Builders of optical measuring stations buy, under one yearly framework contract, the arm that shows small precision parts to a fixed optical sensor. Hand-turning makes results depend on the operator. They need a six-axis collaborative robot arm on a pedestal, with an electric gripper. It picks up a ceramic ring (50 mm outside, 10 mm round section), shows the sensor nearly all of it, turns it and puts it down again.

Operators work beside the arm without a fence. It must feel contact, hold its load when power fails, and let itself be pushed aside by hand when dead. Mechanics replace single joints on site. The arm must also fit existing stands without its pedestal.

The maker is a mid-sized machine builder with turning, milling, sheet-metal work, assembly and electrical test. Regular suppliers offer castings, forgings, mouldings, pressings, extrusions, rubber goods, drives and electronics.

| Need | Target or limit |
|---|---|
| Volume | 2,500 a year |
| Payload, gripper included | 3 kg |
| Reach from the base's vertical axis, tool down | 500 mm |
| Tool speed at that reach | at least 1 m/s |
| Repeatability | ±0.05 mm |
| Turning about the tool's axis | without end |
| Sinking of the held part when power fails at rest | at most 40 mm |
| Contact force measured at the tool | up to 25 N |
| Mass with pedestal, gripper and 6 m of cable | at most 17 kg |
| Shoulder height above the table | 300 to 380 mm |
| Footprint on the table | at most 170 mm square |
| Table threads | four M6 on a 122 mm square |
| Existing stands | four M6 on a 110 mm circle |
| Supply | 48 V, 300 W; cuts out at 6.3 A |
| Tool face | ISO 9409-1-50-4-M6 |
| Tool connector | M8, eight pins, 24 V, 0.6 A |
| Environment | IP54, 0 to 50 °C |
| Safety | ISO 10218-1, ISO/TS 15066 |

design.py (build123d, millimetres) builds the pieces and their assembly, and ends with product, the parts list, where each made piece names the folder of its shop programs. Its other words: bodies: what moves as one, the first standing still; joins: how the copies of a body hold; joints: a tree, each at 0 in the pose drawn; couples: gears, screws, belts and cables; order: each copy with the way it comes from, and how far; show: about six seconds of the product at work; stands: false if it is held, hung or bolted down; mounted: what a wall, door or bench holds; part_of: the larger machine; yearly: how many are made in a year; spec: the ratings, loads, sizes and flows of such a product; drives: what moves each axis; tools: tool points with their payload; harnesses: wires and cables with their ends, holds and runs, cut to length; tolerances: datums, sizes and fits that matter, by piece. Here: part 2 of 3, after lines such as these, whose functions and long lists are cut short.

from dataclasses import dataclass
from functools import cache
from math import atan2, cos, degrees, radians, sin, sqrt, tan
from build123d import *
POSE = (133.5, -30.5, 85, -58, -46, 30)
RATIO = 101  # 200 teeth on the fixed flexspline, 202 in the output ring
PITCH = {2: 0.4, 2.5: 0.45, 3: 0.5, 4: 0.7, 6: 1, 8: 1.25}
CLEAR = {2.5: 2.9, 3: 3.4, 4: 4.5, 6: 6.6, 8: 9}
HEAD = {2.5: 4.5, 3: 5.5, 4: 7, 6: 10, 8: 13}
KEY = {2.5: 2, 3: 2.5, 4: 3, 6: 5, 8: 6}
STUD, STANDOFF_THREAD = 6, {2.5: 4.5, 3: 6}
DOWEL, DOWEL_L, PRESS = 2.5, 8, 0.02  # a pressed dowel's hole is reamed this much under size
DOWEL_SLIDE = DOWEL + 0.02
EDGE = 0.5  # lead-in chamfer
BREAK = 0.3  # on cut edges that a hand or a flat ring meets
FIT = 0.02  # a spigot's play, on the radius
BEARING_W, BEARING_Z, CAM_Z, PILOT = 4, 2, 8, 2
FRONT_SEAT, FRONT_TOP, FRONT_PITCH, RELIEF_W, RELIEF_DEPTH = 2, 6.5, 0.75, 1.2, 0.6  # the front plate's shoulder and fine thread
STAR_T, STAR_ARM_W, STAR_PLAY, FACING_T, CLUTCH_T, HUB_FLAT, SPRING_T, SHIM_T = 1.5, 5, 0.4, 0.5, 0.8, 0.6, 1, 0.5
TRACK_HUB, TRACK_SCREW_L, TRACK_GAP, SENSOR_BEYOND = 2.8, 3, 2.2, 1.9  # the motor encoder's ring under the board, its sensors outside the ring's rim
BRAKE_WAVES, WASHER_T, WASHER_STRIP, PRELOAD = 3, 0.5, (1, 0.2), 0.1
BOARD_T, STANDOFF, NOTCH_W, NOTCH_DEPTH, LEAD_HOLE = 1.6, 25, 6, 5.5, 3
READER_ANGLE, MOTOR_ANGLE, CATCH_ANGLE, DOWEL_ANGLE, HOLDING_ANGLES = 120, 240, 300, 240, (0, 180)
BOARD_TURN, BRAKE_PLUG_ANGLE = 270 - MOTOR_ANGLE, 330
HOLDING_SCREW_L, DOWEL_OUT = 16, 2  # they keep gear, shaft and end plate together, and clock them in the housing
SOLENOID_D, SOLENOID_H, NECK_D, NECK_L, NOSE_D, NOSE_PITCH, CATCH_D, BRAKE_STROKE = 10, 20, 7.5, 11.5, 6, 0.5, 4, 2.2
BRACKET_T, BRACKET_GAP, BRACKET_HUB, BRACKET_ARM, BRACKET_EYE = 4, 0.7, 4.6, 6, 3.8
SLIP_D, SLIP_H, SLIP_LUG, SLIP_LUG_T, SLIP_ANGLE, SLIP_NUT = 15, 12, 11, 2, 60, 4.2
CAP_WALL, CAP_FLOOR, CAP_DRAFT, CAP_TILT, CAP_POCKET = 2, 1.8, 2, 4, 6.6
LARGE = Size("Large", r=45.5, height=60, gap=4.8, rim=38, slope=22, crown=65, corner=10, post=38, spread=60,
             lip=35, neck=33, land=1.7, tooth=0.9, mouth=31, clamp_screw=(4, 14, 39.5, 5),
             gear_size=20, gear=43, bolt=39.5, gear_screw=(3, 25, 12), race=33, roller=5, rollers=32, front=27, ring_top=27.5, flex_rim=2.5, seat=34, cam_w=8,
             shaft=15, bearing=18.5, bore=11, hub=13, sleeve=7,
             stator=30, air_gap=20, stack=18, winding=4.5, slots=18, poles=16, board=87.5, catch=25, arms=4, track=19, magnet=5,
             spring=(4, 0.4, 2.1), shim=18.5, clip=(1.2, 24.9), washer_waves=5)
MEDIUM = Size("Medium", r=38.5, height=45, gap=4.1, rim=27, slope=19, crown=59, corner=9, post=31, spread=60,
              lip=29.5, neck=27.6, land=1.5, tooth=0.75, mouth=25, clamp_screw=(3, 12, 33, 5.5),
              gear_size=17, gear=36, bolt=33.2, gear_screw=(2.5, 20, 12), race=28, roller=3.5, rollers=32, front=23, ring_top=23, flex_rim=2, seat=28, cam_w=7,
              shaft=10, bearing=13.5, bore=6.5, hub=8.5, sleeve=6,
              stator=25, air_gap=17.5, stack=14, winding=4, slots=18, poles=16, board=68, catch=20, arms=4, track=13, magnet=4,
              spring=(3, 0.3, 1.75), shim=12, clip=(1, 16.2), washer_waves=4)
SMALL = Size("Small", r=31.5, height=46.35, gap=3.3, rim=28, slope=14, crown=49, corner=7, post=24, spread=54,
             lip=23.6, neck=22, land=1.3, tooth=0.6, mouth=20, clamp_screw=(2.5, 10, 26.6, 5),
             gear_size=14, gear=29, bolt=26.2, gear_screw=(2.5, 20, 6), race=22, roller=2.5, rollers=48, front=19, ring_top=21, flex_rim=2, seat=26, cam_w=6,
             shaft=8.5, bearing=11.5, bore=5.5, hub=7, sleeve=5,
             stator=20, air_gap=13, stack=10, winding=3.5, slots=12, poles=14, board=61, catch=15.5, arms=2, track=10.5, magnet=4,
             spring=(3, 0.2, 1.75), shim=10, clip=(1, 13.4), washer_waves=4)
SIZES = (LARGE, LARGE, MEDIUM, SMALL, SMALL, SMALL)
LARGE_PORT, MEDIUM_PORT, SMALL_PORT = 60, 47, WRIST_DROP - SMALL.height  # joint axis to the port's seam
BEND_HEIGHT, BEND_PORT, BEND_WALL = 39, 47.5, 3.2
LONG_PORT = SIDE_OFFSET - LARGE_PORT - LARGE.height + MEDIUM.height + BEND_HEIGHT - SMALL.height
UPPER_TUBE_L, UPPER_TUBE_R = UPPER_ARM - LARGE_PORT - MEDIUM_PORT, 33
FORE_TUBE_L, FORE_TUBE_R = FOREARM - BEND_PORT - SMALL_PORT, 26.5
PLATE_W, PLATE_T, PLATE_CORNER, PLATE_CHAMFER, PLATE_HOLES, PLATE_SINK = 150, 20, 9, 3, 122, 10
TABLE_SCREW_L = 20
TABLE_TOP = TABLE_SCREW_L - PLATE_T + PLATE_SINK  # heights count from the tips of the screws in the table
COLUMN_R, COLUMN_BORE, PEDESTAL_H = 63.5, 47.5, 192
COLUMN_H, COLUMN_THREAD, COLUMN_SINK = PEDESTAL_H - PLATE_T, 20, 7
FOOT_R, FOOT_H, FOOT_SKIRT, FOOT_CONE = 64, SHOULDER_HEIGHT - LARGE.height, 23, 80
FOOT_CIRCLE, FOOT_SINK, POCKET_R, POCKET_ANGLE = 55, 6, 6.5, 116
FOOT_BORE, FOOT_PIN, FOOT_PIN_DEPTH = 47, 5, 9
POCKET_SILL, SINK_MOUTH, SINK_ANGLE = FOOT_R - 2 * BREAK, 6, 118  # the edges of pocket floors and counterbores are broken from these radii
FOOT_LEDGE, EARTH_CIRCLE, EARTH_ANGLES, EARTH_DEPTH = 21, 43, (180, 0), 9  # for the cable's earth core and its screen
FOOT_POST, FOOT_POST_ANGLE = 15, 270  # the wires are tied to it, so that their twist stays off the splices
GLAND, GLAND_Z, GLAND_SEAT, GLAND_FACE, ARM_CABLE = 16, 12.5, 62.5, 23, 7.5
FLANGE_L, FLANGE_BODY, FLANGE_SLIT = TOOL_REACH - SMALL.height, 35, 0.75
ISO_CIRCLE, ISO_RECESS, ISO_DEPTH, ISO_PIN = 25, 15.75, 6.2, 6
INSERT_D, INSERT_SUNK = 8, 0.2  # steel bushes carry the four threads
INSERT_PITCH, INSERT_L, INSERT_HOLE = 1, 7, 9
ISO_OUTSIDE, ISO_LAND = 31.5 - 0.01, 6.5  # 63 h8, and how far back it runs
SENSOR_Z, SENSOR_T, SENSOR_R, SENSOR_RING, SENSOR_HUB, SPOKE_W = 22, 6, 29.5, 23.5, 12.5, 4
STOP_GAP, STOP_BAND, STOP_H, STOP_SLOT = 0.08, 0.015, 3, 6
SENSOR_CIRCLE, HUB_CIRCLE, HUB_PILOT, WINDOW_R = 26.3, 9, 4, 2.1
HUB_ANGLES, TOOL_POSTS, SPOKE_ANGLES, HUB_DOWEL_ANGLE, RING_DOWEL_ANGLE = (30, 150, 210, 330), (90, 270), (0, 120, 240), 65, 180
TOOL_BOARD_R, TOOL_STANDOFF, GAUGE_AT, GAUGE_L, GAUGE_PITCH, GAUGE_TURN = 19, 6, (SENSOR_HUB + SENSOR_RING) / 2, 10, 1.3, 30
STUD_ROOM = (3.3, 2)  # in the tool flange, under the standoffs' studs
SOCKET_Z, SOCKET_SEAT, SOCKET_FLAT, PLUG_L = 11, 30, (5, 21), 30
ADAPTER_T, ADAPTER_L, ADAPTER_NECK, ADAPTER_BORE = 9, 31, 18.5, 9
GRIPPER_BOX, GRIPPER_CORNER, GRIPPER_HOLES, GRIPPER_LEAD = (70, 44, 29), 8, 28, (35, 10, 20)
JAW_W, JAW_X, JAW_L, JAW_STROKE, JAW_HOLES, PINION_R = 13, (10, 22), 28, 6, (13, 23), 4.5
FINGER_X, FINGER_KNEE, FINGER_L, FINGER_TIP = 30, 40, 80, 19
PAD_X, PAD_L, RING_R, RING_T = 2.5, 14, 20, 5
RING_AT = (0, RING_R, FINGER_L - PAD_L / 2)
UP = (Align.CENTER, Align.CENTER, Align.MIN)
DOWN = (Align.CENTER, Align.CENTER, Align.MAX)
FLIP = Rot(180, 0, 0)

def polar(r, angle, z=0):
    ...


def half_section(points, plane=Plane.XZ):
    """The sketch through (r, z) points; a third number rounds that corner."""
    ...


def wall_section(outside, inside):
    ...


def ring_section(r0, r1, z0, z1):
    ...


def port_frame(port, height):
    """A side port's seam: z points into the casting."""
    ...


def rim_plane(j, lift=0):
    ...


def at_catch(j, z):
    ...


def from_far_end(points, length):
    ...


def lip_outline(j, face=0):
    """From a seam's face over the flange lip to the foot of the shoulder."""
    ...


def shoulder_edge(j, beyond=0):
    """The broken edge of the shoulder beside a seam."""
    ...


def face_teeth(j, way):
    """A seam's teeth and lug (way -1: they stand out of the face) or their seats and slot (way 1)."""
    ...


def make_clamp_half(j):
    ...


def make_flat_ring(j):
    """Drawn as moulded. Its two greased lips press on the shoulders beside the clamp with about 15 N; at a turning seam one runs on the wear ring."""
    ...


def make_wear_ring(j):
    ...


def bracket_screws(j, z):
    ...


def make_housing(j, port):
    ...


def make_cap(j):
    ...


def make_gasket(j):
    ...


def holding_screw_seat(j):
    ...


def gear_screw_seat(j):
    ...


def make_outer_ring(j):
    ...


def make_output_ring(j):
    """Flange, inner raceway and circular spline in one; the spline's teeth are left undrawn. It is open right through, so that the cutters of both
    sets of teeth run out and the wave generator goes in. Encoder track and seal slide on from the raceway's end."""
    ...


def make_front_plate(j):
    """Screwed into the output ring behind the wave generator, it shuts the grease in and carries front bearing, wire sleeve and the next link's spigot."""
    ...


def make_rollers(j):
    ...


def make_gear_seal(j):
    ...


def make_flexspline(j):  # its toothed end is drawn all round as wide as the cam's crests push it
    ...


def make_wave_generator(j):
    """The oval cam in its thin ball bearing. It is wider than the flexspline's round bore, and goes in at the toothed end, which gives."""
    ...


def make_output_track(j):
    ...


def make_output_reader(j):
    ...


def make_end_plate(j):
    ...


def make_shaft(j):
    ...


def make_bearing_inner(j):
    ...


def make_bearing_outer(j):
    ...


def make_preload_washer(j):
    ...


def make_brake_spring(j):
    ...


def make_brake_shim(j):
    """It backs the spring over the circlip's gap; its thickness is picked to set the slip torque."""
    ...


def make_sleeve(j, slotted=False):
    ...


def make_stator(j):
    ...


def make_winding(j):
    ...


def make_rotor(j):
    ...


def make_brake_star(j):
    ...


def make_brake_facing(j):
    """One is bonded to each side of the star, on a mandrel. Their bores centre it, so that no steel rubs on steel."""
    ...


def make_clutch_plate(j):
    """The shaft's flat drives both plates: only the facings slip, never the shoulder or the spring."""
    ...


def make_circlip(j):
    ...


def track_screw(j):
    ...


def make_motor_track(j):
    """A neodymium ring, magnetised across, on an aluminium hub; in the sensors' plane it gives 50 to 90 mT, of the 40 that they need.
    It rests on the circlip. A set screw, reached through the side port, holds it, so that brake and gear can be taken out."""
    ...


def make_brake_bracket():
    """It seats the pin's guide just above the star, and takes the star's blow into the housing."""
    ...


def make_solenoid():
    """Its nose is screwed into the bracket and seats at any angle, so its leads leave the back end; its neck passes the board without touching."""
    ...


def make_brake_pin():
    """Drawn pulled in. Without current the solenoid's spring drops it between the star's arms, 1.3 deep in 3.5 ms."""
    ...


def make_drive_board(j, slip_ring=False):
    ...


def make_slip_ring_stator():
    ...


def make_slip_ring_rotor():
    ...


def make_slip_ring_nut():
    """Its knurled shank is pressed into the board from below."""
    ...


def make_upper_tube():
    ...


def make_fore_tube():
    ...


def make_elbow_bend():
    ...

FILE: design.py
# ================================================================ pedestal and foot
FOOT_BOLTS = [polar(FOOT_CIRCLE, 45 + 90 * k)[:2] for k in range(4)]
FOOT_PINS = [(-FOOT_CIRCLE, 0), (FOOT_CIRCLE, 0)]
EARTH_AT = [polar(EARTH_CIRCLE, a, FOOT_LEDGE) for a in EARTH_ANGLES]
FOOT_POST_AT = polar(EARTH_CIRCLE, FOOT_POST_ANGLE, FOOT_LEDGE)
TABLE_BOLTS = [(x * PLATE_HOLES / 2, y * PLATE_HOLES / 2) for x in (-1, 1) for y in (-1, 1)]


@cache
def make_pedestal_plate():
    with BuildPart() as plate:
        with BuildSketch():
            RectangleRounded(PLATE_W, PLATE_W, PLATE_CORNER)
        extrude(amount=PLATE_T)
        chamfer(plate.edges().group_by(Axis.Z)[-1], PLATE_CHAMFER)
        with Locations([(x, y, PLATE_T) for x, y in TABLE_BOLTS]):
            CounterBoreHole(CLEAR[6] / 2, 5.5, PLATE_SINK)
        with Locations([Pos(x, y) * FLIP for x, y in FOOT_BOLTS]):
            CounterBoreHole(CLEAR[6] / 2, 5.5, COLUMN_SINK)
    return plate.part


def column_outline():
    end = [(COLUMN_R - EDGE, 0), (COLUMN_R, EDGE)]
    return end + from_far_end(end, COLUMN_H), [(COLUMN_BORE, 0), (COLUMN_BORE, COLUMN_H)]


@cache
def make_pedestal_column():
    with BuildPart() as column:
        revolve(wall_section(*column_outline()), Axis.Z)
        with Locations([(x, y, z) for x, y in FOOT_BOLTS for z in (0, COLUMN_H)]):
            Hole(3, COLUMN_THREAD)
        with Locations([(x, y, COLUMN_H) for x, y in FOOT_PINS]):
            Hole(FOOT_PIN / 2 - 0.01, FOOT_PIN_DEPTH)
    return column.part


def foot_outline():
    j = LARGE
    return ([(FOOT_R - EDGE, 0), (FOOT_R, EDGE), (FOOT_R, FOOT_SKIRT, 25), (j.r, FOOT_CONE, 25), *from_far_end(lip_outline(j) + shoulder_edge(j), FOOT_H)],
            [(FOOT_BORE + EDGE, 0), (FOOT_BORE, EDGE), (FOOT_BORE, FOOT_LEDGE), (39, FOOT_LEDGE), (39, 72), (j.mouth, 80), (j.mouth, FOOT_H - EDGE),
             (j.mouth + EDGE, FOOT_H)])


def foot_pocket(inset=0, reach=36):
    """Corners of a bolt's V-shaped pocket that opens along +x."""
    tip = FOOT_CIRCLE - (POCKET_R - inset) / sin(radians(POCKET_ANGLE / 2))
    x, y, _ = polar(reach, POCKET_ANGLE / 2)
    return [(tip + x, y), (tip, 0, POCKET_R - inset), (tip + x, -y)]


@cache
def make_foot():
    with BuildPart() as foot:
        revolve(wall_section(*foot_outline()), Axis.Z)
        with BuildPart(mode=Mode.SUBTRACT):  # the pockets' corners have the radius of a long cutter
            for k in range(4):
                extrude(half_section(foot_pocket(), Plane((0, 0, FOOT_SKIRT - 1), x_dir=polar(1, 45 + 90 * k))), amount=FOOT_H, dir=(0, 0, 1))
            Cone(POCKET_SILL + FOOT_SKIRT, POCKET_SILL, FOOT_SKIRT, align=UP, mode=Mode.SUBTRACT)  # their floors, with a broken edge
        with Locations([(x, y, FOOT_SKIRT) for x, y in FOOT_BOLTS]):
            CounterSinkHole(5.5, SINK_MOUTH, FOOT_SINK, SINK_ANGLE)
            Hole(CLEAR[6] / 2)
        with Locations(FOOT_PINS):
            Hole(FOOT_PIN / 2 + 0.03, FOOT_PIN_DEPTH)
        with Locations(*EARTH_AT, FOOT_POST_AT):
            Hole(1.5, EARTH_DEPTH)
        with Locations(GLAND_AT):
            Hole(GLAND / 2, 20)
            Cylinder(GLAND_FACE / 2, 5, align=UP, mode=Mode.SUBTRACT)
        with Locations(FOOT_SEAM * FLIP):
            add(face_teeth(LARGE, 1), mode=Mode.SUBTRACT)
    return foot.part


GLAND_AT = Pos(0, GLAND_SEAT, GLAND_Z) * Rot(-90, 0, 0)
FOOT_SEAM = Pos(0, 0, FOOT_H) * Rot(0, 0, -90)  # the base's zero lies opposite the cable


# ================================================================ tool flange with its force and torque sensor
SENSOR_ANGLES = range(30, 360, 60)
SENSOR_BOLTS = [polar(SENSOR_CIRCLE, a)[:2] for a in SENSOR_ANGLES]
ISO_BOLTS = [polar(ISO_CIRCLE, 45 + 90 * k)[:2] for k in range(4)]
SOCKET_AT = Pos(SOCKET_SEAT, 0, SOCKET_Z) * Rot(0, 90, 0)
SENSOR_THREAD, HUB_THREAD, SEAL_GROOVE = 8, 8.2, (27.9, 31.9, 34.5)
# Two dowels, half in the sensor, clock the tool flange to the last axis
RING_DOWEL, HUB_DOWEL, DOWEL_DEPTH = polar(SENSOR_CIRCLE, RING_DOWEL_ANGLE, SENSOR_Z), polar(HUB_CIRCLE, HUB_DOWEL_ANGLE, SENSOR_Z + SENSOR_T), DOWEL_L / 2 + 1


def flange_housing_outline():
    j = SMALL
    return ([*lip_outline(j), *shoulder_edge(j), (j.r, FLANGE_BODY - BREAK), (j.r - BREAK, FLANGE_BODY)],
            [(j.mouth + EDGE, 0), (j.mouth, EDGE), (j.mouth, 6), (SENSOR_RING, 6), (SENSOR_RING, SENSOR_Z), (SENSOR_R, SENSOR_Z),
             (SENSOR_R, FLANGE_BODY - 0.8), (SENSOR_R + EDGE, FLANGE_BODY)])


@cache
def make_flange_housing():
    with BuildPart() as housing:
        revolve(wall_section(*flange_housing_outline()), Axis.Z)
        with Locations([(x, y, SENSOR_Z) for x, y in SENSOR_BOLTS]):
            Hole(1.25, SENSOR_THREAD)
        with Locations(RING_DOWEL):
            Hole((DOWEL - PRESS) / 2, DOWEL_DEPTH)
        with Locations((SOCKET_SEAT, 0, SOCKET_FLAT[0])):
            Box(5, 30, SOCKET_FLAT[1] - SOCKET_FLAT[0], align=(Align.MIN, Align.CENTER, Align.MIN), mode=Mode.SUBTRACT)
        with Locations(SOCKET_AT):
            Hole(4, 9)
        add(face_teeth(SMALL, 1), mode=Mode.SUBTRACT)
    return housing.part


def sensor_windows():
    with BuildSketch() as windows:
        Circle(SENSOR_RING)
        Circle(SENSOR_HUB, mode=Mode.SUBTRACT)
        with PolarLocations(GAUGE_AT, 3, SPOKE_ANGLES[0]):
            Rectangle(16, SPOKE_W, mode=Mode.SUBTRACT)
        fillet(windows.vertices(), WINDOW_R)
    return windows.sketch


def sensor_outline():
    r = SENSOR_R - FIT
    return [(r - EDGE, 0), (r, EDGE), (r, SENSOR_T)], [(HUB_PILOT, 0), (HUB_PILOT, SENSOR_T - EDGE), (HUB_PILOT + EDGE, SENSOR_T)]


@cache
def make_sensor_body():
    with BuildPart() as sensor:
        revolve(wall_section(*sensor_outline()), Axis.Z)
        extrude(sensor_windows(), amount=SENSOR_T, mode=Mode.SUBTRACT)
        with Locations(SENSOR_BOLTS):
            Hole(CLEAR[2.5] / 2)
        with Locations([polar(HUB_CIRCLE, a) for a in HUB_ANGLES]):
            Hole(CLEAR[4] / 2)
        with Locations([polar(HUB_CIRCLE, a) for a in TOOL_POSTS]):
            Hole(1.25)
        with Locations(RING_DOWEL, HUB_DOWEL):
            Hole(DOWEL_SLIDE / 2)
    return sensor.part


def tool_plate_outline():
    hub, back, pilot, spigot, r = SENSOR_Z + SENSOR_T, FLANGE_BODY + FLANGE_SLIT, HUB_PILOT - FIT, SENSOR_R - 0.4, SMALL.r
    land, stop = FLANGE_L - ISO_LAND, hub + STOP_GAP
    return ([(pilot - EDGE, hub - 3), (pilot, hub - 3 + EDGE), (pilot, hub), (GAUGE_AT, hub), (GAUGE_AT + 1, stop), (spigot, stop), (spigot, back),
             (r - BREAK, back), (r, back + BREAK), (r, land - 1.6), (r - 0.6, land - 1), (r - 0.6, land), (ISO_OUTSIDE - BREAK, land), (ISO_OUTSIDE, land + BREAK),
             (ISO_OUTSIDE, FLANGE_L - 1), (ISO_OUTSIDE - 1, FLANGE_L)],
            [(0, hub - 3), (0, FLANGE_L - ISO_DEPTH), (ISO_RECESS, FLANGE_L - ISO_DEPTH), (ISO_RECESS, FLANGE_L - EDGE), (ISO_RECESS + EDGE, FLANGE_L)])


@cache
def make_tool_plate():
    with BuildPart() as plate:
        revolve(wall_section(*tool_plate_outline()), Axis.Z)
        revolve(ring_section(SEAL_GROOVE[0], SENSOR_R, *SEAL_GROOVE[1:]), Axis.Z, mode=Mode.SUBTRACT)
        with BuildSketch(Plane.XY.offset(SENSOR_Z + SENSOR_T)):  # room over the spokes and the screws' heads; the hub and the stop's pads stay
            Circle(SENSOR_RING)
            with PolarLocations(SENSOR_CIRCLE, len(SENSOR_ANGLES), SENSOR_ANGLES[0]):
                Rectangle(10, STOP_SLOT)
            Circle(SENSOR_HUB, mode=Mode.SUBTRACT)
        extrude(amount=STOP_H, mode=Mode.SUBTRACT)
        with Locations([(x, y, FLANGE_L) for x, y in ISO_BOLTS]):
            CounterSinkHole(INSERT_D / 2, INSERT_D / 2 + INSERT_SUNK, INSERT_HOLE, 90)
        with Locations((ISO_CIRCLE, 0, FLANGE_L)):
            CounterSinkHole(ISO_PIN / 2, ISO_PIN / 2 + EDGE, ISO_DEPTH + 1, 90)
        with Locations([polar(HUB_CIRCLE, a, SENSOR_Z + SENSOR_T) for a in HUB_ANGLES]):
            Hole(2, HUB_THREAD)
        with Locations([polar(HUB_CIRCLE, a, SENSOR_Z + SENSOR_T) for a in TOOL_POSTS]):
            Hole(STUD_ROOM[0] / 2, STUD_ROOM[1])
        with Locations(HUB_DOWEL):
            Hole((DOWEL - PRESS) / 2, DOWEL_DEPTH)
    return plate.part


@cache
def make_thread_insert():
    with BuildPart() as insert:
        Cylinder(INSERT_D / 2, INSERT_L, align=DOWN)
        CounterSinkHole(3, 3.3, INSERT_L, 90)
    return insert.part


def tool_board_outline():
    with BuildSketch() as outline:
        Circle(TOOL_BOARD_R)
    return outline.sketch


@cache
def make_tool_board():
    with BuildPart() as board:
        extrude(tool_board_outline(), amount=BOARD_T)
        with Locations([polar(HUB_CIRCLE, a) for a in TOOL_POSTS]):
            Hole(1.35)
    return board.part


@cache
def make_strain_gauge():
    """Two full bridges, each with grids at both roots of the spoke: 0.7 microstrain, or 4.7 microvolts, for a newton along the tool's axis."""
    with BuildPart() as gauge:
        Box(GAUGE_L, SPOKE_W - 0.2, 0.3, align=DOWN)
    return gauge.part


@cache
def make_tool_seal():
    with BuildPart() as seal:
        Torus(28.5, 1)
    return seal.part


@cache
def make_tool_socket():
    """M8, eight pins, IEC 61076-2-104; it comes with an O-ring under its hexagon."""
    with BuildPart() as socket:
        with BuildSketch():
            RegularPolygon(5, 6, major_radius=False, rotation=30)
        extrude(amount=2)
        Cylinder(4, 16)
        with Locations((0, 0, 8)):
            Hole(2.9, 5)
    return socket.part


@cache
def make_tool_plug():
    with BuildPart() as plug:
        revolve(half_section([(0, 3.5), (2.8, 3.5), (2.8, 8), (4, 8), (4, 3), (5, 3), (5, 11), (4.5, 11), (4.5, 22), (3, PLUG_L), (0, PLUG_L)]), Axis.Z)
    return plug.part


# ================================================================ gripper
GRIPPER_BOLTS = [polar(GRIPPER_HOLES / 2, a - POSE[5])[:2] for a in (90, 270)]
ADAPTER_THREAD = 11


def adapter_outline():
    pilot, r = ISO_RECESS - 2 * FIT, SMALL.r
    return ([(pilot - EDGE, -4), (pilot, EDGE - 4), (pilot, 0), (r - EDGE, 0), (r, EDGE), (r, ADAPTER_T - EDGE), (r - EDGE, ADAPTER_T),
             (ADAPTER_NECK, ADAPTER_T), (ADAPTER_NECK, ADAPTER_L - EDGE), (ADAPTER_NECK - EDGE, ADAPTER_L)],
            [(ADAPTER_BORE, -4), (ADAPTER_BORE, ADAPTER_L - EDGE), (ADAPTER_BORE + EDGE, ADAPTER_L)])


@cache
def make_adapter():  # to ISO 9409-1-50-4-M6
    with BuildPart() as adapter:
        revolve(wall_section(*adapter_outline()), Axis.Z)
        with Locations(ISO_BOLTS):
            Hole(CLEAR[6] / 2)
        with Locations((ISO_CIRCLE, 0)):
            Hole(ISO_PIN / 2 - 0.01)
        with Locations([(x, y, ADAPTER_L) for x, y in GRIPPER_BOLTS]):
            Hole(2, ADAPTER_THREAD)
    return adapter.part


@cache
def make_gripper_body():
    high, wide, deep = GRIPPER_BOX
    with BuildPart() as body:
        with BuildSketch():
            RectangleRounded(high, wide, GRIPPER_CORNER)
        extrude(amount=deep)
        chamfer(body.edges().group_by(Axis.Z)[0] + body.edges().group_by(Axis.Z)[-1], 1.5)
        with BuildSketch(Plane.XY.offset(12)):  # seam of the rear cover
            RectangleRounded(high + 2, wide + 2, GRIPPER_CORNER)
            RectangleRounded(high - 1, wide - 1, GRIPPER_CORNER - 0.5, mode=Mode.SUBTRACT)
        extrude(amount=0.6, mode=Mode.SUBTRACT)
        Cylinder(ADAPTER_BORE - FIT, 3, align=DOWN)
        with Locations((0, 0, deep)):  # T-slot of the jaws
            Box(high, JAW_W + 0.1, 5, align=DOWN, mode=Mode.SUBTRACT)
            with Locations((0, 0, -4)):
                Box(high, JAW_W + 4.1, 4.1, align=DOWN, mode=Mode.SUBTRACT)
            Hole(2.03, 16.1)
            with GridLocations(1, GRIPPER_HOLES, 1, 2):
                CounterBoreHole(CLEAR[4] / 2, 3.8, 7)
        with Locations((14, -wide / 2, 10)):  # side fixing hole
            Cylinder(3, 10, rotation=(90, 0, 0), mode=Mode.SUBTRACT)
    return body.part


@cache
def make_gripper_jaw():
    near, far = JAW_X
    with BuildPart() as jaw:
        with Locations(((near + far) / 2, 0, -8.05)):
            Box(far - near, JAW_W, JAW_L + 8.05, align=UP)
            Box(far - near + 4, JAW_W + 4, 4, align=UP)
            with Locations((0, PINION_R)):  # its rack
                Box((near + far) / 2 + JAW_STROKE + 1, JAW_W / 2 + 2 - PINION_R, 4, align=(Align.MAX, Align.MIN, Align.MIN))
        with Locations([Pos(far, 0, z) * Rot(0, 90, 0) for z in JAW_HOLES]):
            Hole(2, 9)
    return jaw.part


@cache
def make_gripper_pinion():
    with BuildPart() as pinion:
        with Locations((0, 0, -8.05)):
            Cylinder(PINION_R - 0.05, 4, align=UP)
            Cylinder(2, 8, align=DOWN)
    return pinion.part


def finger_outline():
    return [(JAW_X[1], 4), (FINGER_X, 4), (FINGER_X, FINGER_KNEE), (FINGER_TIP, FINGER_L), (PAD_X, FINGER_L), (PAD_X, FINGER_L - PAD_L),
            (JAW_X[1], JAW_L + 6, 8)]


FINGER_SINK, VEE, SIDE_SCREW, SIDE_THREAD = 4.5, RING_T * sqrt(2), (10, -JAW_W / 2, 65), 10.5


@cache
def make_finger():
    with BuildPart() as finger:
        extrude(half_section(finger_outline()), amount=JAW_W / 2, both=True)
        for side in (1, -1):  # a V-groove follows the ring; it is cut both ways, for either jaw
            ring = Plane((0, side * RING_R, RING_AT[2]), x_dir=(0, side, 0), z_dir=(0, 0, -side))
            revolve(half_section([(RING_R - VEE, 0), (RING_R + VEE, 0), (RING_R, VEE)], ring), Axis(ring.origin, (1, 0, 0)), mode=Mode.SUBTRACT)
        with Locations([Pos(FINGER_X, 0, z) * Rot(0, 90, 0) for z in JAW_HOLES]):
            CounterBoreHole(CLEAR[4] / 2, 3.75, FINGER_SINK)
        with Locations(Pos(SIDE_SCREW) * Rot(90, 0, 0)):  # takes a side stop for other workpieces
            Hole(2, SIDE_THREAD)
    return finger.part


@cache
def make_workpiece():
    with BuildPart() as ring:
        Torus(RING_R, RING_T)
    return ring.part


# ================================================================ standard parts
@cache
def make_cap_screw(d, length):
    with BuildPart() as screw:
        Cylinder(HEAD[d] / 2, d, align=UP)
        Cylinder(d / 2, length, align=DOWN)
        chamfer([screw.edges().filter_by(GeomType.CIRCLE).sort_by(Axis.Z)[k] for k in (0, -1)], d / 10)
        with BuildSketch(Plane.XY.offset(d)):
            RegularPolygon(KEY[d] / 2, 6, major_radius=False)
        extrude(amount=-0.55 * d, mode=Mode.SUBTRACT)
    return screw.part


@cache
def make_button_screw(d, length):
    with BuildPart() as screw:
        revolve(half_section([(0, -length), (d / 2, -length), (d / 2, 0), (0.95 * d, 0), (0.95 * d, 0.1 * d), (0.7 * d, 0.45 * d, 0.7 * d),
                              (0.42 * d, 0.55 * d), (0, 0.55 * d)]), Axis.Z)
        with BuildSketch(Plane.XY.offset(0.55 * d)):
            RegularPolygon((d - 1) / 2, 6, major_radius=False)
        extrude(amount=-0.35 * d, mode=Mode.SUBTRACT)
    return screw.part


@cache
def make_standoff(d, length):
    with BuildPart() as standoff:
        with BuildSketch():
            RegularPolygon((d + 2.5) / 2, 6, major_radius=False, rotation=30)
        extrude(amount=length)
        Cylinder(d / 2, STUD, align=DOWN)
        with Locations((0, 0, length)):
            Hole(d / 2, STANDOFF_THREAD[d])
    return standoff.part


@cache
def make_set_screw(d, length):
    with BuildPart() as screw:
        Cylinder(d / 2, length, align=DOWN)
        chamfer(screw.edges().sort_by(Axis.Z)[0], d / 4)
        with BuildSketch():
            RegularPolygon(0.225 * d, 6, major_radius=False)
        extrude(amount=-0.6 * d, mode=Mode.SUBTRACT)
    return screw.part


@cache
def make_dowel(d, length):
    with BuildPart() as pin:
        Cylinder(d / 2, length, align=UP)
        chamfer(pin.edges().filter_by(GeomType.CIRCLE), 0.4)
    return pin.part


@cache
def make_gland():  # it comes with a sealing ring under its hexagon
    with BuildPart() as gland:
        revolve(half_section([(0, -8), (GLAND / 2, -8), (GLAND / 2, 3.5), (7.6, 3.5), (7.6, 5.5), (10.6, 5.5), (10.6, 19), (7.6, 25), (0, 25)]), Axis.Z)
        with BuildSketch():
            RegularPolygon(9.5, 6, major_radius=False)
        extrude(amount=3.5)
        Hole(ARM_CABLE / 2)
    return gland.part


# ================================================================ the chain: each joint's housing and its output
PEDESTAL = Pos(0, 0, TABLE_TOP)
FOOT = PEDESTAL * Pos(0, 0, PEDESTAL_H)
BASE_OUT = FOOT * FOOT_SEAM
BASE = BASE_OUT * Rot(0, 0, POSE[0])
SHOULDER_OUT = BASE * port_frame(LARGE_PORT, LARGE.height) * FLIP
SHOULDER = SHOULDER_OUT * Rot(0, 0, 90 + POSE[1])
UPPER_TUBE = SHOULDER * port_frame(LARGE_PORT, LARGE.height) * FLIP
UPPER_END = UPPER_TUBE * Pos(0, 0, UPPER_TUBE_L)
ELBOW = UPPER_END * port_frame(MEDIUM_PORT, MEDIUM.height).inverse()
ELBOW_OUT = ELBOW * Rot(0, 0, 180 + POSE[2])
BEND = ELBOW_OUT * FLIP
FORE_TUBE = BEND * port_frame(BEND_PORT, BEND_HEIGHT) * FLIP
FORE_END = FORE_TUBE * Pos(0, 0, FORE_TUBE_L)
WRIST_1 = FORE_END * port_frame(SMALL_PORT, SMALL.height).inverse()
WRIST_1_OUT = WRIST_1 * Rot(0, 0, -90 - POSE[3])
WRIST_2 = WRIST_1_OUT * FLIP * port_frame(LONG_PORT, SMALL.height).inverse()
WRIST_2_OUT = WRIST_2 * Rot(0, 0, -POSE[4])
WRIST_3 = WRIST_2_OUT * FLIP * port_frame(SMALL_PORT, SMALL.height).inverse()
WRIST_3_OUT = WRIST_3 * Rot(0, 0, -POSE[5])
FLANGE = WRIST_3_OUT * FLIP
TOOL_FACE = FLANGE * Pos(0, 0, FLANGE_L)
TOOL_BOARD = FLANGE * Pos(0, 0, SENSOR_Z - TOOL_STANDOFF) * FLIP
GRIPPER = TOOL_FACE * Pos(0, 0, ADAPTER_L) * Rot(0, 0, -POSE[5])
JAWS = [GRIPPER * Pos(0, 0, GRIPPER_BOX[2]) * Rot(0, 0, a) for a in (0, 180)]
SLIP_RING = WRIST_3 * Pos(0, 0, SMALL.board_top) * Rot(0, 0, SLIP_ANGLE)
SLIP_ROTOR = WRIST_3_OUT * Pos(0, 0, SMALL.board_top)
HOUSINGS = (BASE, SHOULDER, ELBOW, WRIST_1, WRIST_2, WRIST_3)
OUTPUTS = (BASE_OUT, SHOULDER_OUT, ELBOW_OUT, WRIST_1_OUT, WRIST_2_OUT, WRIST_3_OUT)
SEAMS = {LARGE: (BASE_OUT, SHOULDER_OUT, UPPER_TUBE), MEDIUM: (UPPER_END, ELBOW_OUT), SMALL: (FORE_TUBE, FORE_END, WRIST_1_OUT, WRIST_2_OUT, WRIST_3_OUT)}
HERE = Pos(0, 0, 0)


def in_housings(j, piece, *places):
    return [frame * place * piece for frame, size in zip(HOUSINGS, SIZES) if size is j for place in places or [HERE]]


def in_all_housings(piece, places):
    return [frame * place * piece for frame, j in zip(HOUSINGS, SIZES) for place in places(j)]


def on_outputs(j, piece, place=HERE):
    return [frame * place * piece for frame, size in zip(OUTPUTS, SIZES) if size is j]


def at_seams(j, piece, *places):
    return [frame * place * piece for frame in SEAMS[j] for place in places or [HERE]]


def lift(z):
    return Pos(0, 0, z)


def on_posts(j, z):
    return [Rot(0, 0, a) * Pos(j.post, 0, z) for a in j.post_angles]


def board_place(j):
    return lift(j.board) * Rot(0, 0, -BOARD_TURN)


def rear_bearing(j):
    return lift(j.seat - 1 - BEARING_W)


def gear_screws(j):
    return [Pos(polar(j.bolt, a, gear_screw_seat(j))) * FLIP for a in j.bolt_angles]


def holding_screws(j):
    return [Pos(polar(j.bolt, a, holding_screw_seat(j))) * FLIP for a in HOLDING_ANGLES]


def facings(j):
    return lift(j.star_z - FACING_T), lift(j.star_z + STAR_T)


def clutch_plates(j):
    return lift(j.clutch_z), lift(j.spring_z - CLUTCH_T)


def solenoid_place(j):
    return at_catch(j, j.bracket_z + BRACKET_T)


def clamp_screws(j):
    return [Rot(0, 0, a) * Pos(*j.clamp_screw[2:]) * Rot(-90, 0, 0) for a in (0, 180)]


if __name__ == "__main__":
    assembly = Compound(children=[
        PEDESTAL * make_pedestal_plate(),  # Pedestal plate-1
        PEDESTAL * lift(PLATE_T) * make_pedestal_column(),  # Pedestal column-1
        *[PEDESTAL * Pos(x, y, COLUMN_SINK) * FLIP * make_cap_screw(6, 25) for x, y in FOOT_BOLTS],  # Column screw
        *[PEDESTAL * Pos(x, y, PLATE_T - PLATE_SINK) * make_cap_screw(6, TABLE_SCREW_L) for x, y in TABLE_BOLTS],  # Table screw
        *[FOOT * Pos(x, y, -8) * make_dowel(FOOT_PIN, 14) for x, y in FOOT_PINS],  # Foot pin
        FOOT * make_foot(),  # Foot-1
        *[FOOT * Pos(x, y, FOOT_SKIRT - FOOT_SINK) * make_cap_screw(6, 30) for x, y in FOOT_BOLTS],  # Foot bolt
        FOOT * GLAND_AT * make_gland(),  # Cable gland-1
        *[FOOT * Pos(at) * lift(-0.8) * FLIP * make_button_screw(3, 6) for at in EARTH_AT],  # Earth screw
        FOOT * Pos(FOOT_POST_AT) * Rot(180, 0, FOOT_POST_ANGLE) * make_standoff(3, FOOT_POST),  # Foot standoff-1
        *in_housings(LARGE, make_housing(LARGE, LARGE_PORT)),  # Large housing
        ELBOW * make_housing(MEDIUM, MEDIUM_PORT),  # Medium housing-1
        *[frame * make_housing(SMALL, SMALL_PORT) for frame in (WRIST_1, WRIST_3)],  # Small housing
        WRIST_2 * make_housing(SMALL, LONG_PORT),  # Small long port housing-1
        UPPER_TUBE * make_upper_tube(),  # Upper arm tube-1
        BEND * make_elbow_bend(),  # Elbow bend-1
        FORE_TUBE * make_fore_tube(),  # Forearm tube-1
        *at_seams(LARGE, make_clamp_half(LARGE), HERE, Rot(0, 0, 180)),  # Large clamp half
        *at_seams(LARGE, make_cap_screw(*LARGE.clamp_screw[:2]), *clamp_screws(LARGE)),  # Large clamp screw

        *at_seams(LARGE, make_flat_ring(LARGE)),  # Large flat ring
        *in_housings(LARGE, make_wear_ring(LARGE)),  # Large wear ring
        *on_outputs(LARGE, make_output_ring(LARGE)),  # Large gear output ring
        *on_outputs(LARGE, make_output_track(LARGE)),  # Large output encoder track
        *in_housings(LARGE, make_output_reader(LARGE)),  # Large output encoder reader
        *in_housings(LARGE, make_outer_ring(LARGE)),  # Large gear outer ring
        *in_housings(LARGE, make_rollers(LARGE)),  # Large crossed rollers
        *in_housings(LARGE, make_gear_seal(LARGE)),  # Large gear seal
        *in_housings(LARGE, make_flexspline(LARGE)),  # Large flexspline
        *in_housings(LARGE, make_wave_generator(LARGE)),  # Large wave generator
        *in_housings(LARGE, make_end_plate(LARGE)),  # Large end plate
        *in_housings(LARGE, make_cap_screw(*LARGE.gear_screw[:2]), *gear_screws(LARGE)),  # Large gear screw
        *in_housings(LARGE, make_shaft(LARGE)),  # Large hollow shaft
        *on_outputs(LARGE, make_front_plate(LARGE)),  # Large front plate
        *on_outputs(LARGE, make_preload_washer(LARGE), lift(BEARING_Z - WASHER_T)),  # Large preload washer
        *on_outputs(LARGE, make_bearing_outer(LARGE), lift(BEARING_Z)),  # Large front bearing outer ring
        *in_housings(LARGE, make_bearing_inner(LARGE), lift(BEARING_Z)),  # Large front bearing inner ring
        *in_housings(LARGE, make_bearing_outer(LARGE), rear_bearing(LARGE)),  # Large rear bearing outer ring
        *in_housings(LARGE, make_bearing_inner(LARGE), rear_bearing(LARGE)),  # Large rear bearing inner ring
        *on_outputs(LARGE, make_sleeve(LARGE)),  # Large wire sleeve
        *in_housings(LARGE, make_stator(LARGE)),  # Large stator
        *in_housings(LARGE, make_winding(LARGE)),  # Large stator winding
        *in_housings(LARGE, make_rotor(LARGE)),  # Large rotor
        *in_housings(LARGE, make_brake_star(LARGE), lift(LARGE.star_z)),  # Large brake star
        *in_housings(LARGE, make_brake_facing(LARGE), *facings(LARGE)),  # Large brake facing
        *in_housings(LARGE, make_clutch_plate(LARGE), *clutch_plates(LARGE)),  # Large clutch plate
        *in_housings(LARGE, make_brake_spring(LARGE), lift(LARGE.spring_z)),  # Large brake spring
        *in_housings(LARGE, make_brake_shim(LARGE), lift(LARGE.clip_z - SHIM_T)),  # Large brake shim
        *in_housings(LARGE, make_circlip(LARGE), lift(LARGE.clip_z)),  # Large circlip
        *in_housings(LARGE, make_motor_track(LARGE), lift(LARGE.track_z)),  # Large motor encoder ring
        *in_housings(LARGE, make_drive_board(LARGE), board_place(LARGE)),  # Large drive board
        *in_housings(LARGE, make_gasket(LARGE), rim_plane(LARGE).location),  # Large cap gasket
        *in_housings(LARGE, make_cap(LARGE)),  # Large cap
        *at_seams(MEDIUM, make_clamp_half(MEDIUM), HERE, Rot(0, 0, 180)),  # Medium clamp half
        *at_seams(MEDIUM, make_cap_screw(*MEDIUM.clamp_screw[:2]), *clamp_screws(MEDIUM)),  # Medium clamp screw
        *at_seams(MEDIUM, make_flat_ring(MEDIUM)),  # Medium flat ring
        *in_housings(MEDIUM, make_wear_ring(MEDIUM)),  # Medium wear ring
        *on_outputs(MEDIUM, make_output_ring(MEDIUM)),  # Medium gear output ring
        *on_outputs(MEDIUM, make_output_track(MEDIUM)),  # Medium output encoder track
        *in_housings(MEDIUM, make_output_reader(MEDIUM)),  # Medium output encoder reader
        *in_housings(MEDIUM, make_outer_ring(MEDIUM)),  # Medium gear outer ring
        *in_housings(MEDIUM, make_rollers(MEDIUM)),  # Medium crossed rollers
        *in_housings(MEDIUM, make_gear_seal(MEDIUM)),  # Medium gear seal
        *in_housings(MEDIUM, make_flexspline(MEDIUM)),  # Medium flexspline
        *in_housings(MEDIUM, make_wave_generator(MEDIUM)),  # Medium wave generator
        *in_housings(MEDIUM, make_end_plate(MEDIUM)),  # Medium end plate
        *in_housings(MEDIUM, make_cap_screw(*MEDIUM.gear_screw[:2]), *gear_screws(MEDIUM)),  # Medium gear screw
        *in_housings(MEDIUM, make_shaft(MEDIUM)),  # Medium hollow shaft
        *on_outputs(MEDIUM, make_front_plate(MEDIUM)),  # Medium front plate
        *on_outputs(MEDIUM, make_preload_washer(MEDIUM), lift(BEARING_Z - WASHER_T)),  # Medium preload washer
        *on_outputs(MEDIUM, make_bearing_outer(MEDIUM), lift(BEARING_Z)),  # Medium front bearing outer ring
        *in_housings(MEDIUM, make_bearing_inner(MEDIUM), lift(BEARING_Z)),  # Medium front bearing inner ring
        *in_housings(MEDIUM, make_bearing_outer(MEDIUM), rear_bearing(MEDIUM)),  # Medium rear bearing outer ring
        *in_housings(MEDIUM, make_bearing_inner(MEDIUM), rear_bearing(MEDIUM)),  # Medium rear bearing inner ring
        *on_outputs(MEDIUM, make_sleeve(MEDIUM)),  # Medium wire sleeve
        *in_housings(MEDIUM, make_stator(MEDIUM)),  # Medium stator
        *in_housings(MEDIUM, make_winding(MEDIUM)),  # Medium stator winding
        *in_housings(MEDIUM, make_rotor(MEDIUM)),  # Medium rotor
        *in_housings(MEDIUM, make_brake_star(MEDIUM), lift(MEDIUM.star_z)),  # Medium brake star
        *in_housings(MEDIUM, make_brake_facing(MEDIUM), *facings(MEDIUM)),  # Medium brake facing
        *in_housings(MEDIUM, make_clutch_plate(MEDIUM), *clutch_plates(MEDIUM)),  # Medium clutch plate
        *in_housings(MEDIUM, make_brake_spring(MEDIUM), lift(MEDIUM.spring_z)),  # Medium brake spring
        *in_housings(MEDIUM, make_brake_shim(MEDIUM), lift(MEDIUM.clip_z - SHIM_T)),  # Medium brake shim
        *in_housings(MEDIUM, make_circlip(MEDIUM), lift(MEDIUM.clip_z)),  # Medium circlip
        *in_housings(MEDIUM, make_motor_track(MEDIUM), lift(MEDIUM.track_z)),  # Medium motor encoder ring
        *in_housings(MEDIUM, make_drive_board(MEDIUM), board_place(MEDIUM)),  # Medium drive board
        *in_housings(MEDIUM, make_gasket(MEDIUM), rim_plane(MEDIUM).location),  # Medium cap gasket
        *in_housings(MEDIUM, make_cap(MEDIUM)),  # Medium cap
        *at_seams(SMALL, make_clamp_half(SMALL), HERE, Rot(0, 0, 180)),  # Small clamp half
        *at_seams(SMALL, make_cap_screw(*SMALL.clamp_screw[:2]), *clamp_screws(SMALL)),  # Small clamp screw
        *at_seams(SMALL, make_flat_ring(SMALL)),  # Small flat ring
        *in_housings(SMALL, make_wear_ring(SMALL)),  # Small wear ring
        *on_outputs(SMALL, make_output_ring(SMALL)),  # Small gear output ring
        *on_outputs(SMALL, make_output_track(SMALL)),  # Small output encoder track
        *in_housings(SMALL, make_output_reader(SMALL)),  # Small output encoder reader
        *in_housings(SMALL, make_outer_ring(SMALL)),  # Small gear outer ring
        *in_housings(SMALL, make_rollers(SMALL)),  # Small crossed rollers
        *in_housings(SMALL, make_gear_seal(SMALL)),  # Small gear seal
        *in_housings(SMALL, make_flexspline(SMALL)),  # Small flexspline
        *in_housings(SMALL, make_wave_generator(SMALL)),  # Small wave generator
        *in_housings(SMALL, make_end_plate(SMALL)),  # Small end plate
        *in_housings(SMALL, make_cap_screw(*SMALL.gear_screw[:2]), *gear_screws(SMALL)),  # Small gear screw
        *in_housings(SMALL, make_shaft(SMALL)),  # Small hollow shaft
        *on_outputs(SMALL, make_front_plate(SMALL)),  # Small front plate
        *on_outputs(SMALL, make_preload_washer(SMALL), lift(BEARING_Z - WASHER_T)),  # Small preload washer
        *on_outputs(SMALL, make_bearing_outer(SMALL), lift(BEARING_Z)),  # Small front bearing outer ring
        *in_housings(SMALL, make_bearing_inner(SMALL), lift(BEARING_Z)),  # Small front bearing inner ring
        *in_housings(SMALL, make_bearing_outer(SMALL), rear_bearing(SMALL)),  # Small rear bearing outer ring
        *in_housings(SMALL, make_bearing_inner(SMALL), rear_bearing(SMALL)),  # Small rear bearing inner ring
        *[frame * make_sleeve(SMALL) for frame in (WRIST_1_OUT, WRIST_2_OUT)],  # Small wire sleeve
        WRIST_3_OUT * make_sleeve(SMALL, slotted=True),  # Third wrist wire sleeve-1
        *in_housings(SMALL, make_stator(SMALL)),  # Small stator
        *in_housings(SMALL, make_winding(SMALL)),  # Small stator winding
        *in_housings(SMALL, make_rotor(SMALL)),  # Small rotor
        *in_housings(SMALL, make_brake_star(SMALL), lift(SMALL.star_z)),  # Small brake star
        *in_housings(SMALL, make_brake_facing(SMALL), *facings(SMALL)),  # Small brake facing
        *in_housings(SMALL, make_clutch_plate(SMALL), *clutch_plates(SMALL)),  # Small clutch plate
        *in_housings(SMALL, make_brake_spring(SMALL), lift(SMALL.spring_z)),  # Small brake spring
        *in_housings(SMALL, make_brake_shim(SMALL), lift(SMALL.clip_z - SHIM_T)),  # Small brake shim
        *in_housings(SMALL, make_circlip(SMALL), lift(SMALL.clip_z)),  # Small circlip
        *in_housings(SMALL, make_motor_track(SMALL), lift(SMALL.track_z)),  # Small motor encoder ring
        *[frame * board_place(SMALL) * make_drive_board(SMALL) for frame in (WRIST_1, WRIST_2)],  # Small drive board
        WRIST_3 * board_place(SMALL) * make_drive_board(SMALL, slip_ring=True),  # Third wrist drive board-1
        *in_housings(SMALL, make_gasket(SMALL), rim_plane(SMALL).location),  # Small cap gasket
        *in_housings(SMALL, make_cap(SMALL)),  # Small cap
        *in_all_housings(make_cap_screw(2.5, HOLDING_SCREW_L), holding_screws),  # End plate screw
        *in_all_housings(make_dowel(DOWEL, DOWEL_L), lambda j: [Pos(polar(j.bolt, DOWEL_ANGLE, j.seat + DOWEL_OUT - DOWEL_L))]),  # Gear dowel
        *in_all_housings(make_set_screw(2, TRACK_SCREW_L), lambda j: [lift(j.track_z) * track_screw(j)]),  # Encoder ring screw
        *in_all_housings(make_brake_bracket(), lambda j: [at_catch(j, j.bracket_z)]),  # Brake bracket
        *in_all_housings(make_button_screw(4, 10), lambda j: bracket_screws(j, j.bracket_z + BRACKET_T)),  # Bracket screw
        *in_all_housings(make_solenoid(), lambda j: [solenoid_place(j)]),  # Brake solenoid
        *in_all_housings(make_brake_pin(), lambda j: [solenoid_place(j)]),  # Brake pin
        *in_all_housings(make_standoff(3, STANDOFF), lambda j: on_posts(j, j.board_top)),  # Standoff
        *in_all_housings(make_button_screw(3, 6), lambda j: on_posts(j, j.cap_seat + CAP_FLOOR)),  # Cap screw
        SLIP_RING * make_slip_ring_stator(),  # Slip ring stator-1
        SLIP_ROTOR * make_slip_ring_rotor(),  # Slip ring rotor-1
        SLIP_RING * Pos(SLIP_LUG, 0, -BOARD_T) * make_slip_ring_nut(),  # Slip ring nut-1
        SLIP_RING * Pos(SLIP_LUG, 0, SLIP_LUG_T) * make_button_screw(2.5, 5),  # Slip ring screw-1
        FLANGE * make_flange_housing(),  # Sensor housing-1
        FLANGE * lift(SENSOR_Z) * make_sensor_body(),  # Force sensor body-1
        *[FLANGE * Pos(x, y, SENSOR_Z + SENSOR_T) * make_cap_screw(2.5, 12) for x, y in SENSOR_BOLTS],  # Sensor screw
        *[FLANGE * Pos(at) * lift(-DOWEL_L / 2) * make_dowel(DOWEL, DOWEL_L) for at in (RING_DOWEL, HUB_DOWEL)],  # Sensor dowel
        *[FLANGE * Rot(0, 0, a) * Pos(GAUGE_AT, 0, SENSOR_Z) * make_strain_gauge() for a in SPOKE_ANGLES],  # Strain gauge
        FLANGE * make_tool_plate(),  # Tool flange-1
        *[TOOL_FACE * Pos(x, y, -INSERT_SUNK) * make_thread_insert() for x, y in ISO_BOLTS],  # Thread insert
        FLANGE * lift(sum(SEAL_GROOVE[1:]) / 2) * make_tool_seal(),  # Tool seal-1
        *[FLANGE * Pos(polar(HUB_CIRCLE, a, SENSOR_Z)) * FLIP * make_cap_screw(4, 12) for a in HUB_ANGLES],  # Hub screw
        *[FLANGE * Pos(polar(HUB_CIRCLE, a, SENSOR_Z)) * FLIP * make_standoff(2.5, TOOL_STANDOFF) for a in TOOL_POSTS],  # Tool board standoff
        TOOL_BOARD * make_tool_board(),  # Tool board-1
        *[TOOL_BOARD * Pos(polar(HUB_CIRCLE, a, BOARD_T)) * make_button_screw(2.5, 5) for a in TOOL_POSTS],  # Tool board screw
        FLANGE * SOCKET_AT * make_tool_socket(),  # Tool connector-1
        FLANGE * SOCKET_AT * make_tool_plug(),  # Gripper plug-1
        TOOL_FACE * make_adapter(),  # Gripper adapter-1
        TOOL_FACE * Pos(ISO_CIRCLE, 0, -5) * make_dowel(ISO_PIN, 12),  # Adapter pin-1
        *[TOOL_FACE * Pos(x, y, ADAPTER_T) * make_cap_screw(6, 16) for x, y in ISO_BOLTS],  # Adapter screw
        GRIPPER * make_gripper_body(),  # Gripper body-1
        *[TOOL_FACE * Pos(x, y, ADAPTER_L + GRIPPER_BOX[2] - 7) * make_cap_screw(4, 30) for x, y in GRIPPER_BOLTS],  # Gripper screw
        *[jaw * make_gripper_jaw() for jaw in JAWS],  # Gripper jaw
        JAWS[0] * make_gripper_pinion(),  # Gripper pinion-1
        *[jaw * make_finger() for jaw in JAWS],  # Finger
        *[jaw * Pos(FINGER_X - FINGER_SINK, 0, z) * Rot(0, 90, 0) * make_cap_screw(4, 10) for jaw in JAWS for z in JAW_HOLES],  # Finger screw
        JAWS[0] * Pos(SIDE_SCREW) * Rot(90, 0, 0) * make_cap_screw(4, 8),  # Finger side screw-1
        JAWS[0] * Pos(RING_AT) * Rot(0, 90, 0) * make_workpiece(),  # Workpiece ring-1
    ])


# ================================================================ the product
def point(frame, *xyz):
    return [round(v, 3) for v in (frame * Pos(*xyz)).position]


def way(frame, *xyz):
    return [round(v, 6) for v in (frame * Pos(*xyz)).position - frame.position]


def copies(name, count, first=1):
    return [f"{name}-{first + k}" for k in range(count)]


def of_joint(i, name, each=1):
    """The copies of a piece that belong to axis i."""
    if i == 5 and name in ("drive board", "wire sleeve"):
        return [f"Third wrist {name}-1"]
    return copies(f"{SIZES[i].name} {name}", each, SIZES[:i].count(SIZES[i]) * each + 1)


def parts(i, *names):
    return [of_joint(i, name)[0] for name in names]


def put(what, frame, z, travel, x=0, y=0):
    return {"put": what, "from": way(frame, x, y, z), "travel": travel}


def made(name, material, finish, **more):
    return {name: {"folder": name.lower().replace(" ", "_"), "material": material, "finish": finish, **more}}


def bought(title, material, finish, grams, **more):
    return {"bought": title, "material": material, "finish": finish, "grams": grams, **more}


def spring(title):
    return {"bought": title, "material": "spring steel", "finish": "blackened steel", "flexible": True}


def thread(male, d, start, end, pitch=None):
    return {"male": male, "d": d, "pitch": pitch or PITCH[d], "from": start, "to": end}


def standoff(d, length, grams):
    return bought(f"male-female hexagon standoff M{d} x {length} + {STUD}, brass", "brass", "nickel", grams,
                  threads=[thread(True, d, [0, 0, 0], [0, 0, -STUD]), thread(False, d, [0, 0, length], [0, 0, length - STANDOFF_THREAD[d]])])


GREY, PALE_BLUE, BRIGHT, BLACK = "#77726d paint", "#a3bac3 plastic", "aluminium", "#17171a paint"
WROUGHT, STRONG, DIE_CAST = "aluminium 6061-T6", "aluminium 7075-T6", "aluminium A380"
LINKS = ("foot", "shoulder link", "upper arm", "forearm", "wrist 1 link", "wrist 2 link", "tool")
HOUSING_LINK = [LINKS[k] for k in (1, 2, 2, 3, 4, 5)]
OUTPUT_LINK = [LINKS[k] for k in (0, 1, 3, 4, 5, 6)]
HOUSING_COPY = ("Large housing-1", "Large housing-2", "Medium housing-1", "Small housing-1", "Small long port housing-1", "Small housing-2")
RATINGS = {  # at the joint: lasting and peak N m, degrees a second; at the motor: lasting N m, phase A, bus A at full load and speed, the brake's slip in N m
    LARGE: dict(rated=40, peak=56, speed=180, motor=0.7, amps=4.5, bus=4.1, slip=0.64),
    MEDIUM: dict(rated=24, peak=28, speed=180, motor=0.42, amps=4.4, bus=2.5, slip=0.36),  # the gear's rating; at 70 % the motor gives 29.7 N m
    SMALL: dict(rated=7.8, peak=11, speed=360, motor=0.125, amps=1.8, bus=1.6, slip=0.15)}  # likewise; the motor gives 8.8 N m
BOX_AMPS, TOOL_END_AMPS = 6.3, 0.4
BUS_AMPS = [min(BOX_AMPS, round(TOOL_END_AMPS + sum(RATINGS[j]["bus"] for j in SIZES[i:]), 2)) for i in range(7)]  # into each joint, and into the tool end
SLIP_FUSE = 1  # A; all wires and plugs before the slip ring bear what the box gives
GRAMS = {  # output ring, outer ring, rollers, flexspline, wave generator, stack, winding, rotor, a shaft bearing, encoder ring
    LARGE: (245, 295, 23, 53, 65, 170, 115, 72, 8, 24),
    MEDIUM: (145, 155, 8, 30, 50, 69, 43, 60, 6, 10),
    SMALL: (67, 100, 4, 20, 28, 45, 38, 21, 4, 7)}


def front_thread(j, male):
    start, end = (FRONT_TOP, FRONT_SEAT + RELIEF_W) if male else (FRONT_SEAT, CAM_Z - 0.5 - RELIEF_W)
    return thread(male, 2 * j.front, [0, 0, start], [0, 0, end], FRONT_PITCH)


def joint_pieces(j):
    output, outer, rollers, flex, cam, stack, winding, rotor, ball, track = GRAMS[j]
    # The gear's maker builds each unit to the arm's drawing, round the tooth set of its catalogue size
    gear = f"strain wave reducer, hat unit {j.gear_size}, {RATIO} to 1, with crossed roller bearing and absolute output encoder"
    motor = f"frameless torque motor {2 * j.stator} x {j.stack}, rotor bored {2 * j.shaft - 1:g} to order, 48 V, {RATINGS[j]['motor']} N m"
    bearing = f"thin section ball bearing {2 * j.shaft:g} x {2 * j.bearing:g} x {BEARING_W}, sealed, clearance C3"
    pieces = {
        "gear output ring": bought(gear, "bearing steel", "bright steel", output, threads=[front_thread(j, False)]),
        "gear outer ring": bought(gear, "bearing steel", "grey steel", outer),
        "crossed rollers": bought(gear, "bearing steel", "chrome", rollers),
        "flexspline": bought(gear, "alloy steel", "blackened steel", flex),
        "wave generator": bought(gear, "bearing steel", "bright steel", cam),
        "gear seal": bought(gear, "rubber NBR", "black rubber", 1.5),
        "output encoder track": bought(gear, "ferrite on steel", "#4a3a30 plastic", 3),
        "output encoder reader": bought(gear, "FR4", "green plastic", 1),
        "stator": bought(motor, "laminated silicon steel", "steel", stack),
        "stator winding": bought(motor, "copper, potted", "copper", winding),
        "rotor": bought(motor, "steel ring with neodymium magnets", "nickel", rotor),
        **{f"{end} bearing {ring} ring": bought(bearing, "bearing steel", "bright steel", ball / 2) for end in ("front", "rear") for ring in ("inner", "outer")},
        "preload washer": spring("wave washer for a bore of {:g}, strip {} x {}, {} waves, free height 1.2".format(2 * j.bearing, *WASHER_STRIP, j.washer_waves)),
        "brake spring": spring("wave spring for a shaft of {:g}, strip {} x {}, free height {}, brake slip {} N m".format(2 * j.hub, *j.spring, RATINGS[j]["slip"])),
        "brake facing": {"bought": f"friction washer {2 * j.hub:g} x {2 * j.shim:g} x {FACING_T}, organic lining, friction 0.35 dry on steel",
                         "material": "phenolic with aramid fibre", "finish": "#4a3a30 plastic"},
        "brake shim": {"bought": f"shim ring {2 * j.hub:g} x {2 * j.shim:g} x {SHIM_T}, steel, DIN 988", "material": "steel", "finish": "bright steel"},
        "circlip": spring(f"shaft circlip DIN 471 {2 * j.hub:g} x {j.clip[0]}, groove {j.clip[1]} x {j.clip[0] + 0.1:g}"),
        "motor encoder ring": bought(f"magnetic encoder ring {2 * j.track:g} x {2 * j.hub:g} x {j.magnet}, N42SH, diametric, on a hub tapped M2", "neodymium on aluminium",
                                     "nickel", track, threads=[thread(False, 2, point(track_screw(j), 0, 0, 0), point(track_screw(j), 0, 0, -TRACK_SCREW_L))]),
        "gear screw": {"bought": "ISO4762 M{}x{}".format(*j.gear_screw)},
        "clamp screw": {"bought": "ISO4762 M{}x{}".format(*j.clamp_screw)}}
    pieces = {f"{j.name} {name}": entry for name, entry in pieces.items()}
    for name, material, finish in (
            ("housing", DIE_CAST, GREY), ("cap", "PC-ABS", PALE_BLUE), ("clamp half", STRONG, BRIGHT),
            ("cap gasket", "foam", "black rubber"),  # closed-cell EPDM, self-adhesive on the cap's side
            ("flat ring", "rubber NBR", "black rubber"), ("wear ring", "acetal (POM)", "#b8b8b4 plastic"), ("end plate", STRONG, BRIGHT),
            ("hollow shaft", "steel C45", "bright steel"), ("wire sleeve", "PA6", "white plastic"), ("brake star", "steel C45", "blackened steel"),
            ("clutch plate", "stainless spring steel 301", "stainless steel"), ("drive board", "FR4", "green")):
        pieces |= made(f"{j.name} {name}", material, finish)
    return pieces | made(f"{j.name} front plate", STRONG, BRIGHT, threads=[front_thread(j, True)])


PULL_AMPS, HOLD_DUTY = 0.5, 0.35  # the controller gives the solenoid the full 12 V for 0.2 s, then chops them
SOLENOID = (f"tubular brake solenoid 12 V, 0.75 W holding, {PULL_AMPS} A to pull in, {SOLENOID_D} x {SOLENOID_H}, conical pole, stroke {BRAKE_STROKE}, pull 1.1 N, "
            "return spring 0.5 to 0.7 N, brass neck and nose M6 x 0.5, pin 4, flying leads from the back end")
SLIP = "capsule slip ring 15 x 12, 4 ways, 120 V 2 A, with pilot and drive dog"
HAND = "electric parallel gripper 24 V 0.6 A, 6 mm a jaw, 60 N, with servo, worm gearbox, rack and pinion"
pieces = {
    **made("Pedestal plate", WROUGHT, BLACK), **made("Pedestal column", WROUGHT, BLACK), **made("Foot", WROUGHT, BRIGHT),
    **made("Upper arm tube", WROUGHT, BRIGHT), **made("Elbow bend", "aluminium A356", GREY), **made("Forearm tube", WROUGHT, BRIGHT),
    **made("Small long port housing", DIE_CAST, GREY), **joint_pieces(LARGE), **joint_pieces(MEDIUM), **joint_pieces(SMALL),
    **made("Sensor housing", WROUGHT, BRIGHT), **made("Force sensor body", STRONG, BRIGHT), **made("Tool flange", STRONG, BRIGHT),
    **made("Tool board", "FR4", "green"), **made("Gripper adapter", WROUGHT, BRIGHT), **made("Finger", WROUGHT, BRIGHT),
    **made("Third wrist drive board", "FR4", "green"), **made("Third wrist wire sleeve", "PA6", "white plastic"),
    **made("Brake bracket", "mild steel S235", "zinc steel"),
    "Brake solenoid": bought(SOLENOID, "steel, copper", "zinc steel", 13, threads=[thread(True, NOSE_D, [0, 0, 0], [0, 0, -BRACKET_T], NOSE_PITCH)]),
    "Brake pin": bought(SOLENOID, "hardened steel", "bright steel", 2.5),
    "Slip ring stator": bought(SLIP, "PBT", "black plastic", 5),
    "Slip ring rotor": bought(SLIP, "PBT, gold-plated rings", "gold", 2),
    "Slip ring nut": bought("broaching nut M2.5 for circuit boards, hole 4.2", "steel", "zinc steel", 0.35, threads=[thread(False, 2.5, [0, 0, 1.5], [0, 0, -1.5])]),
    "Strain gauge": bought("foil strain gauge for a double bending beam, two full bridges of 1000 ohm, grids 7 apart", "polyimide", "#c98a2b plastic", 0.05),
    "Standoff": standoff(3, STANDOFF, 5.6), "Foot standoff": standoff(3, FOOT_POST, 3.4), "Tool board standoff": standoff(2.5, TOOL_STANDOFF, 1.2),
    "Tool connector": bought("circular connector M8 A, 8 pins, male, panel, 30 V, 1.5 A", "brass, nickel plated", "nickel", 5,
                             threads=[thread(True, 8, [0, 0, 0], [0, 0, -8], 0.5), thread(True, 8, [0, 0, 2], [0, 0, 8], 1)]),
    "Thread insert": bought(f"threaded insert M6 in M{INSERT_D} x {INSERT_PITCH}, {INSERT_L} long", "stainless steel", "stainless steel", 1.2,
                            threads=[thread(True, INSERT_D, [0, 0, 0], [0, 0, -INSERT_L], INSERT_PITCH), thread(False, 6, [0, 0, 0], [0, 0, -INSERT_L])]),
    "Gripper plug": bought("circular cable plug M8 A, 8 pins, straight, 30 V, 1.5 A", "TPU", "black plastic", 8, threads=[thread(False, 8, [0, 0, 3], [0, 0, 8], 1)]),
    "Gripper body": bought(HAND, "aluminium", "#d5d8da paint", 260),
    "Gripper pinion": bought(HAND, "steel", "bright steel", 2.7),
    "Gripper jaw": bought(HAND, "steel", "bright steel", 40, threads=[thread(False, 4, [JAW_X[1], 0, z], [JAW_X[1] - 9, 0, z]) for z in JAW_HOLES]),
    "Workpiece ring": bought("ring to be measured, 50 x 10", "ceramic", "#f2eedc plastic", 25, prop=True),
    "Tool seal": {"bought": "ORING 55x2"}, "Cable gland": {"bought": f"GLAND M{GLAND}"}, "Bracket screw": {"bought": "ISO7380 M4x10"},
    "Gear dowel": {"bought": f"ISO2338 {DOWEL}x{DOWEL_L}"}, "Sensor dowel": {"bought": f"ISO2338 {DOWEL}x{DOWEL_L}"},
    "End plate screw": {"bought": f"ISO4762 M2.5x{HOLDING_SCREW_L}"}, "Encoder ring screw": {"bought": f"ISO4026 M2x{TRACK_SCREW_L}"},
    "Foot pin": {"bought": "ISO2338 5x14"}, "Adapter pin": {"bought": "ISO2338 6x12"},
    "Table screw": {"bought": f"ISO4762 M6x{TABLE_SCREW_L}", "hosted": True, "finish": "zinc steel"}, "Column screw": {"bought": "ISO4762 M6x25"},
    "Foot bolt": {"bought": "ISO4762 M6x30", "finish": "zinc steel"},
    "Adapter screw": {"bought": "ISO4762 M6x16"}, "Gripper screw": {"bought": "ISO4762 M4x30"}, "Hub screw": {"bought": "ISO4762 M4x12"},
    "Finger screw": {"bought": "ISO4762 M4x10"}, "Finger side screw": {"bought": "ISO4762 M4x8"}, "Sensor screw": {"bought": "ISO4762 M2.5x12"},
    "Cap screw": {"bought": "ISO7380 M3x6", "finish": "stainless steel"}, "Earth screw": {"bought": "ISO7380 M3x6"},
    "Slip ring screw": {"bought": "ISO7380 M2.5x5"}, "Tool board screw": {"bought": "ISO7380 M2.5x5"}}

bodies = {link: [] for link in LINKS}
joins = [[pin, "Pedestal column-1", "press"] for pin in copies("Foot pin", 2)]
joins += [[gauge, "Force sensor body-1", "glue"] for gauge in copies("Strain gauge", 3)]
joins += [["Adapter pin-1", "Gripper adapter-1", "press"], ["Slip ring nut-1", "Third wrist drive board-1", "press"],
          ["Sensor dowel-1", "Sensor housing-1", "press"], ["Sensor dowel-2", "Tool flange-1", "press"]]
joints, couples, drives = [], [], []
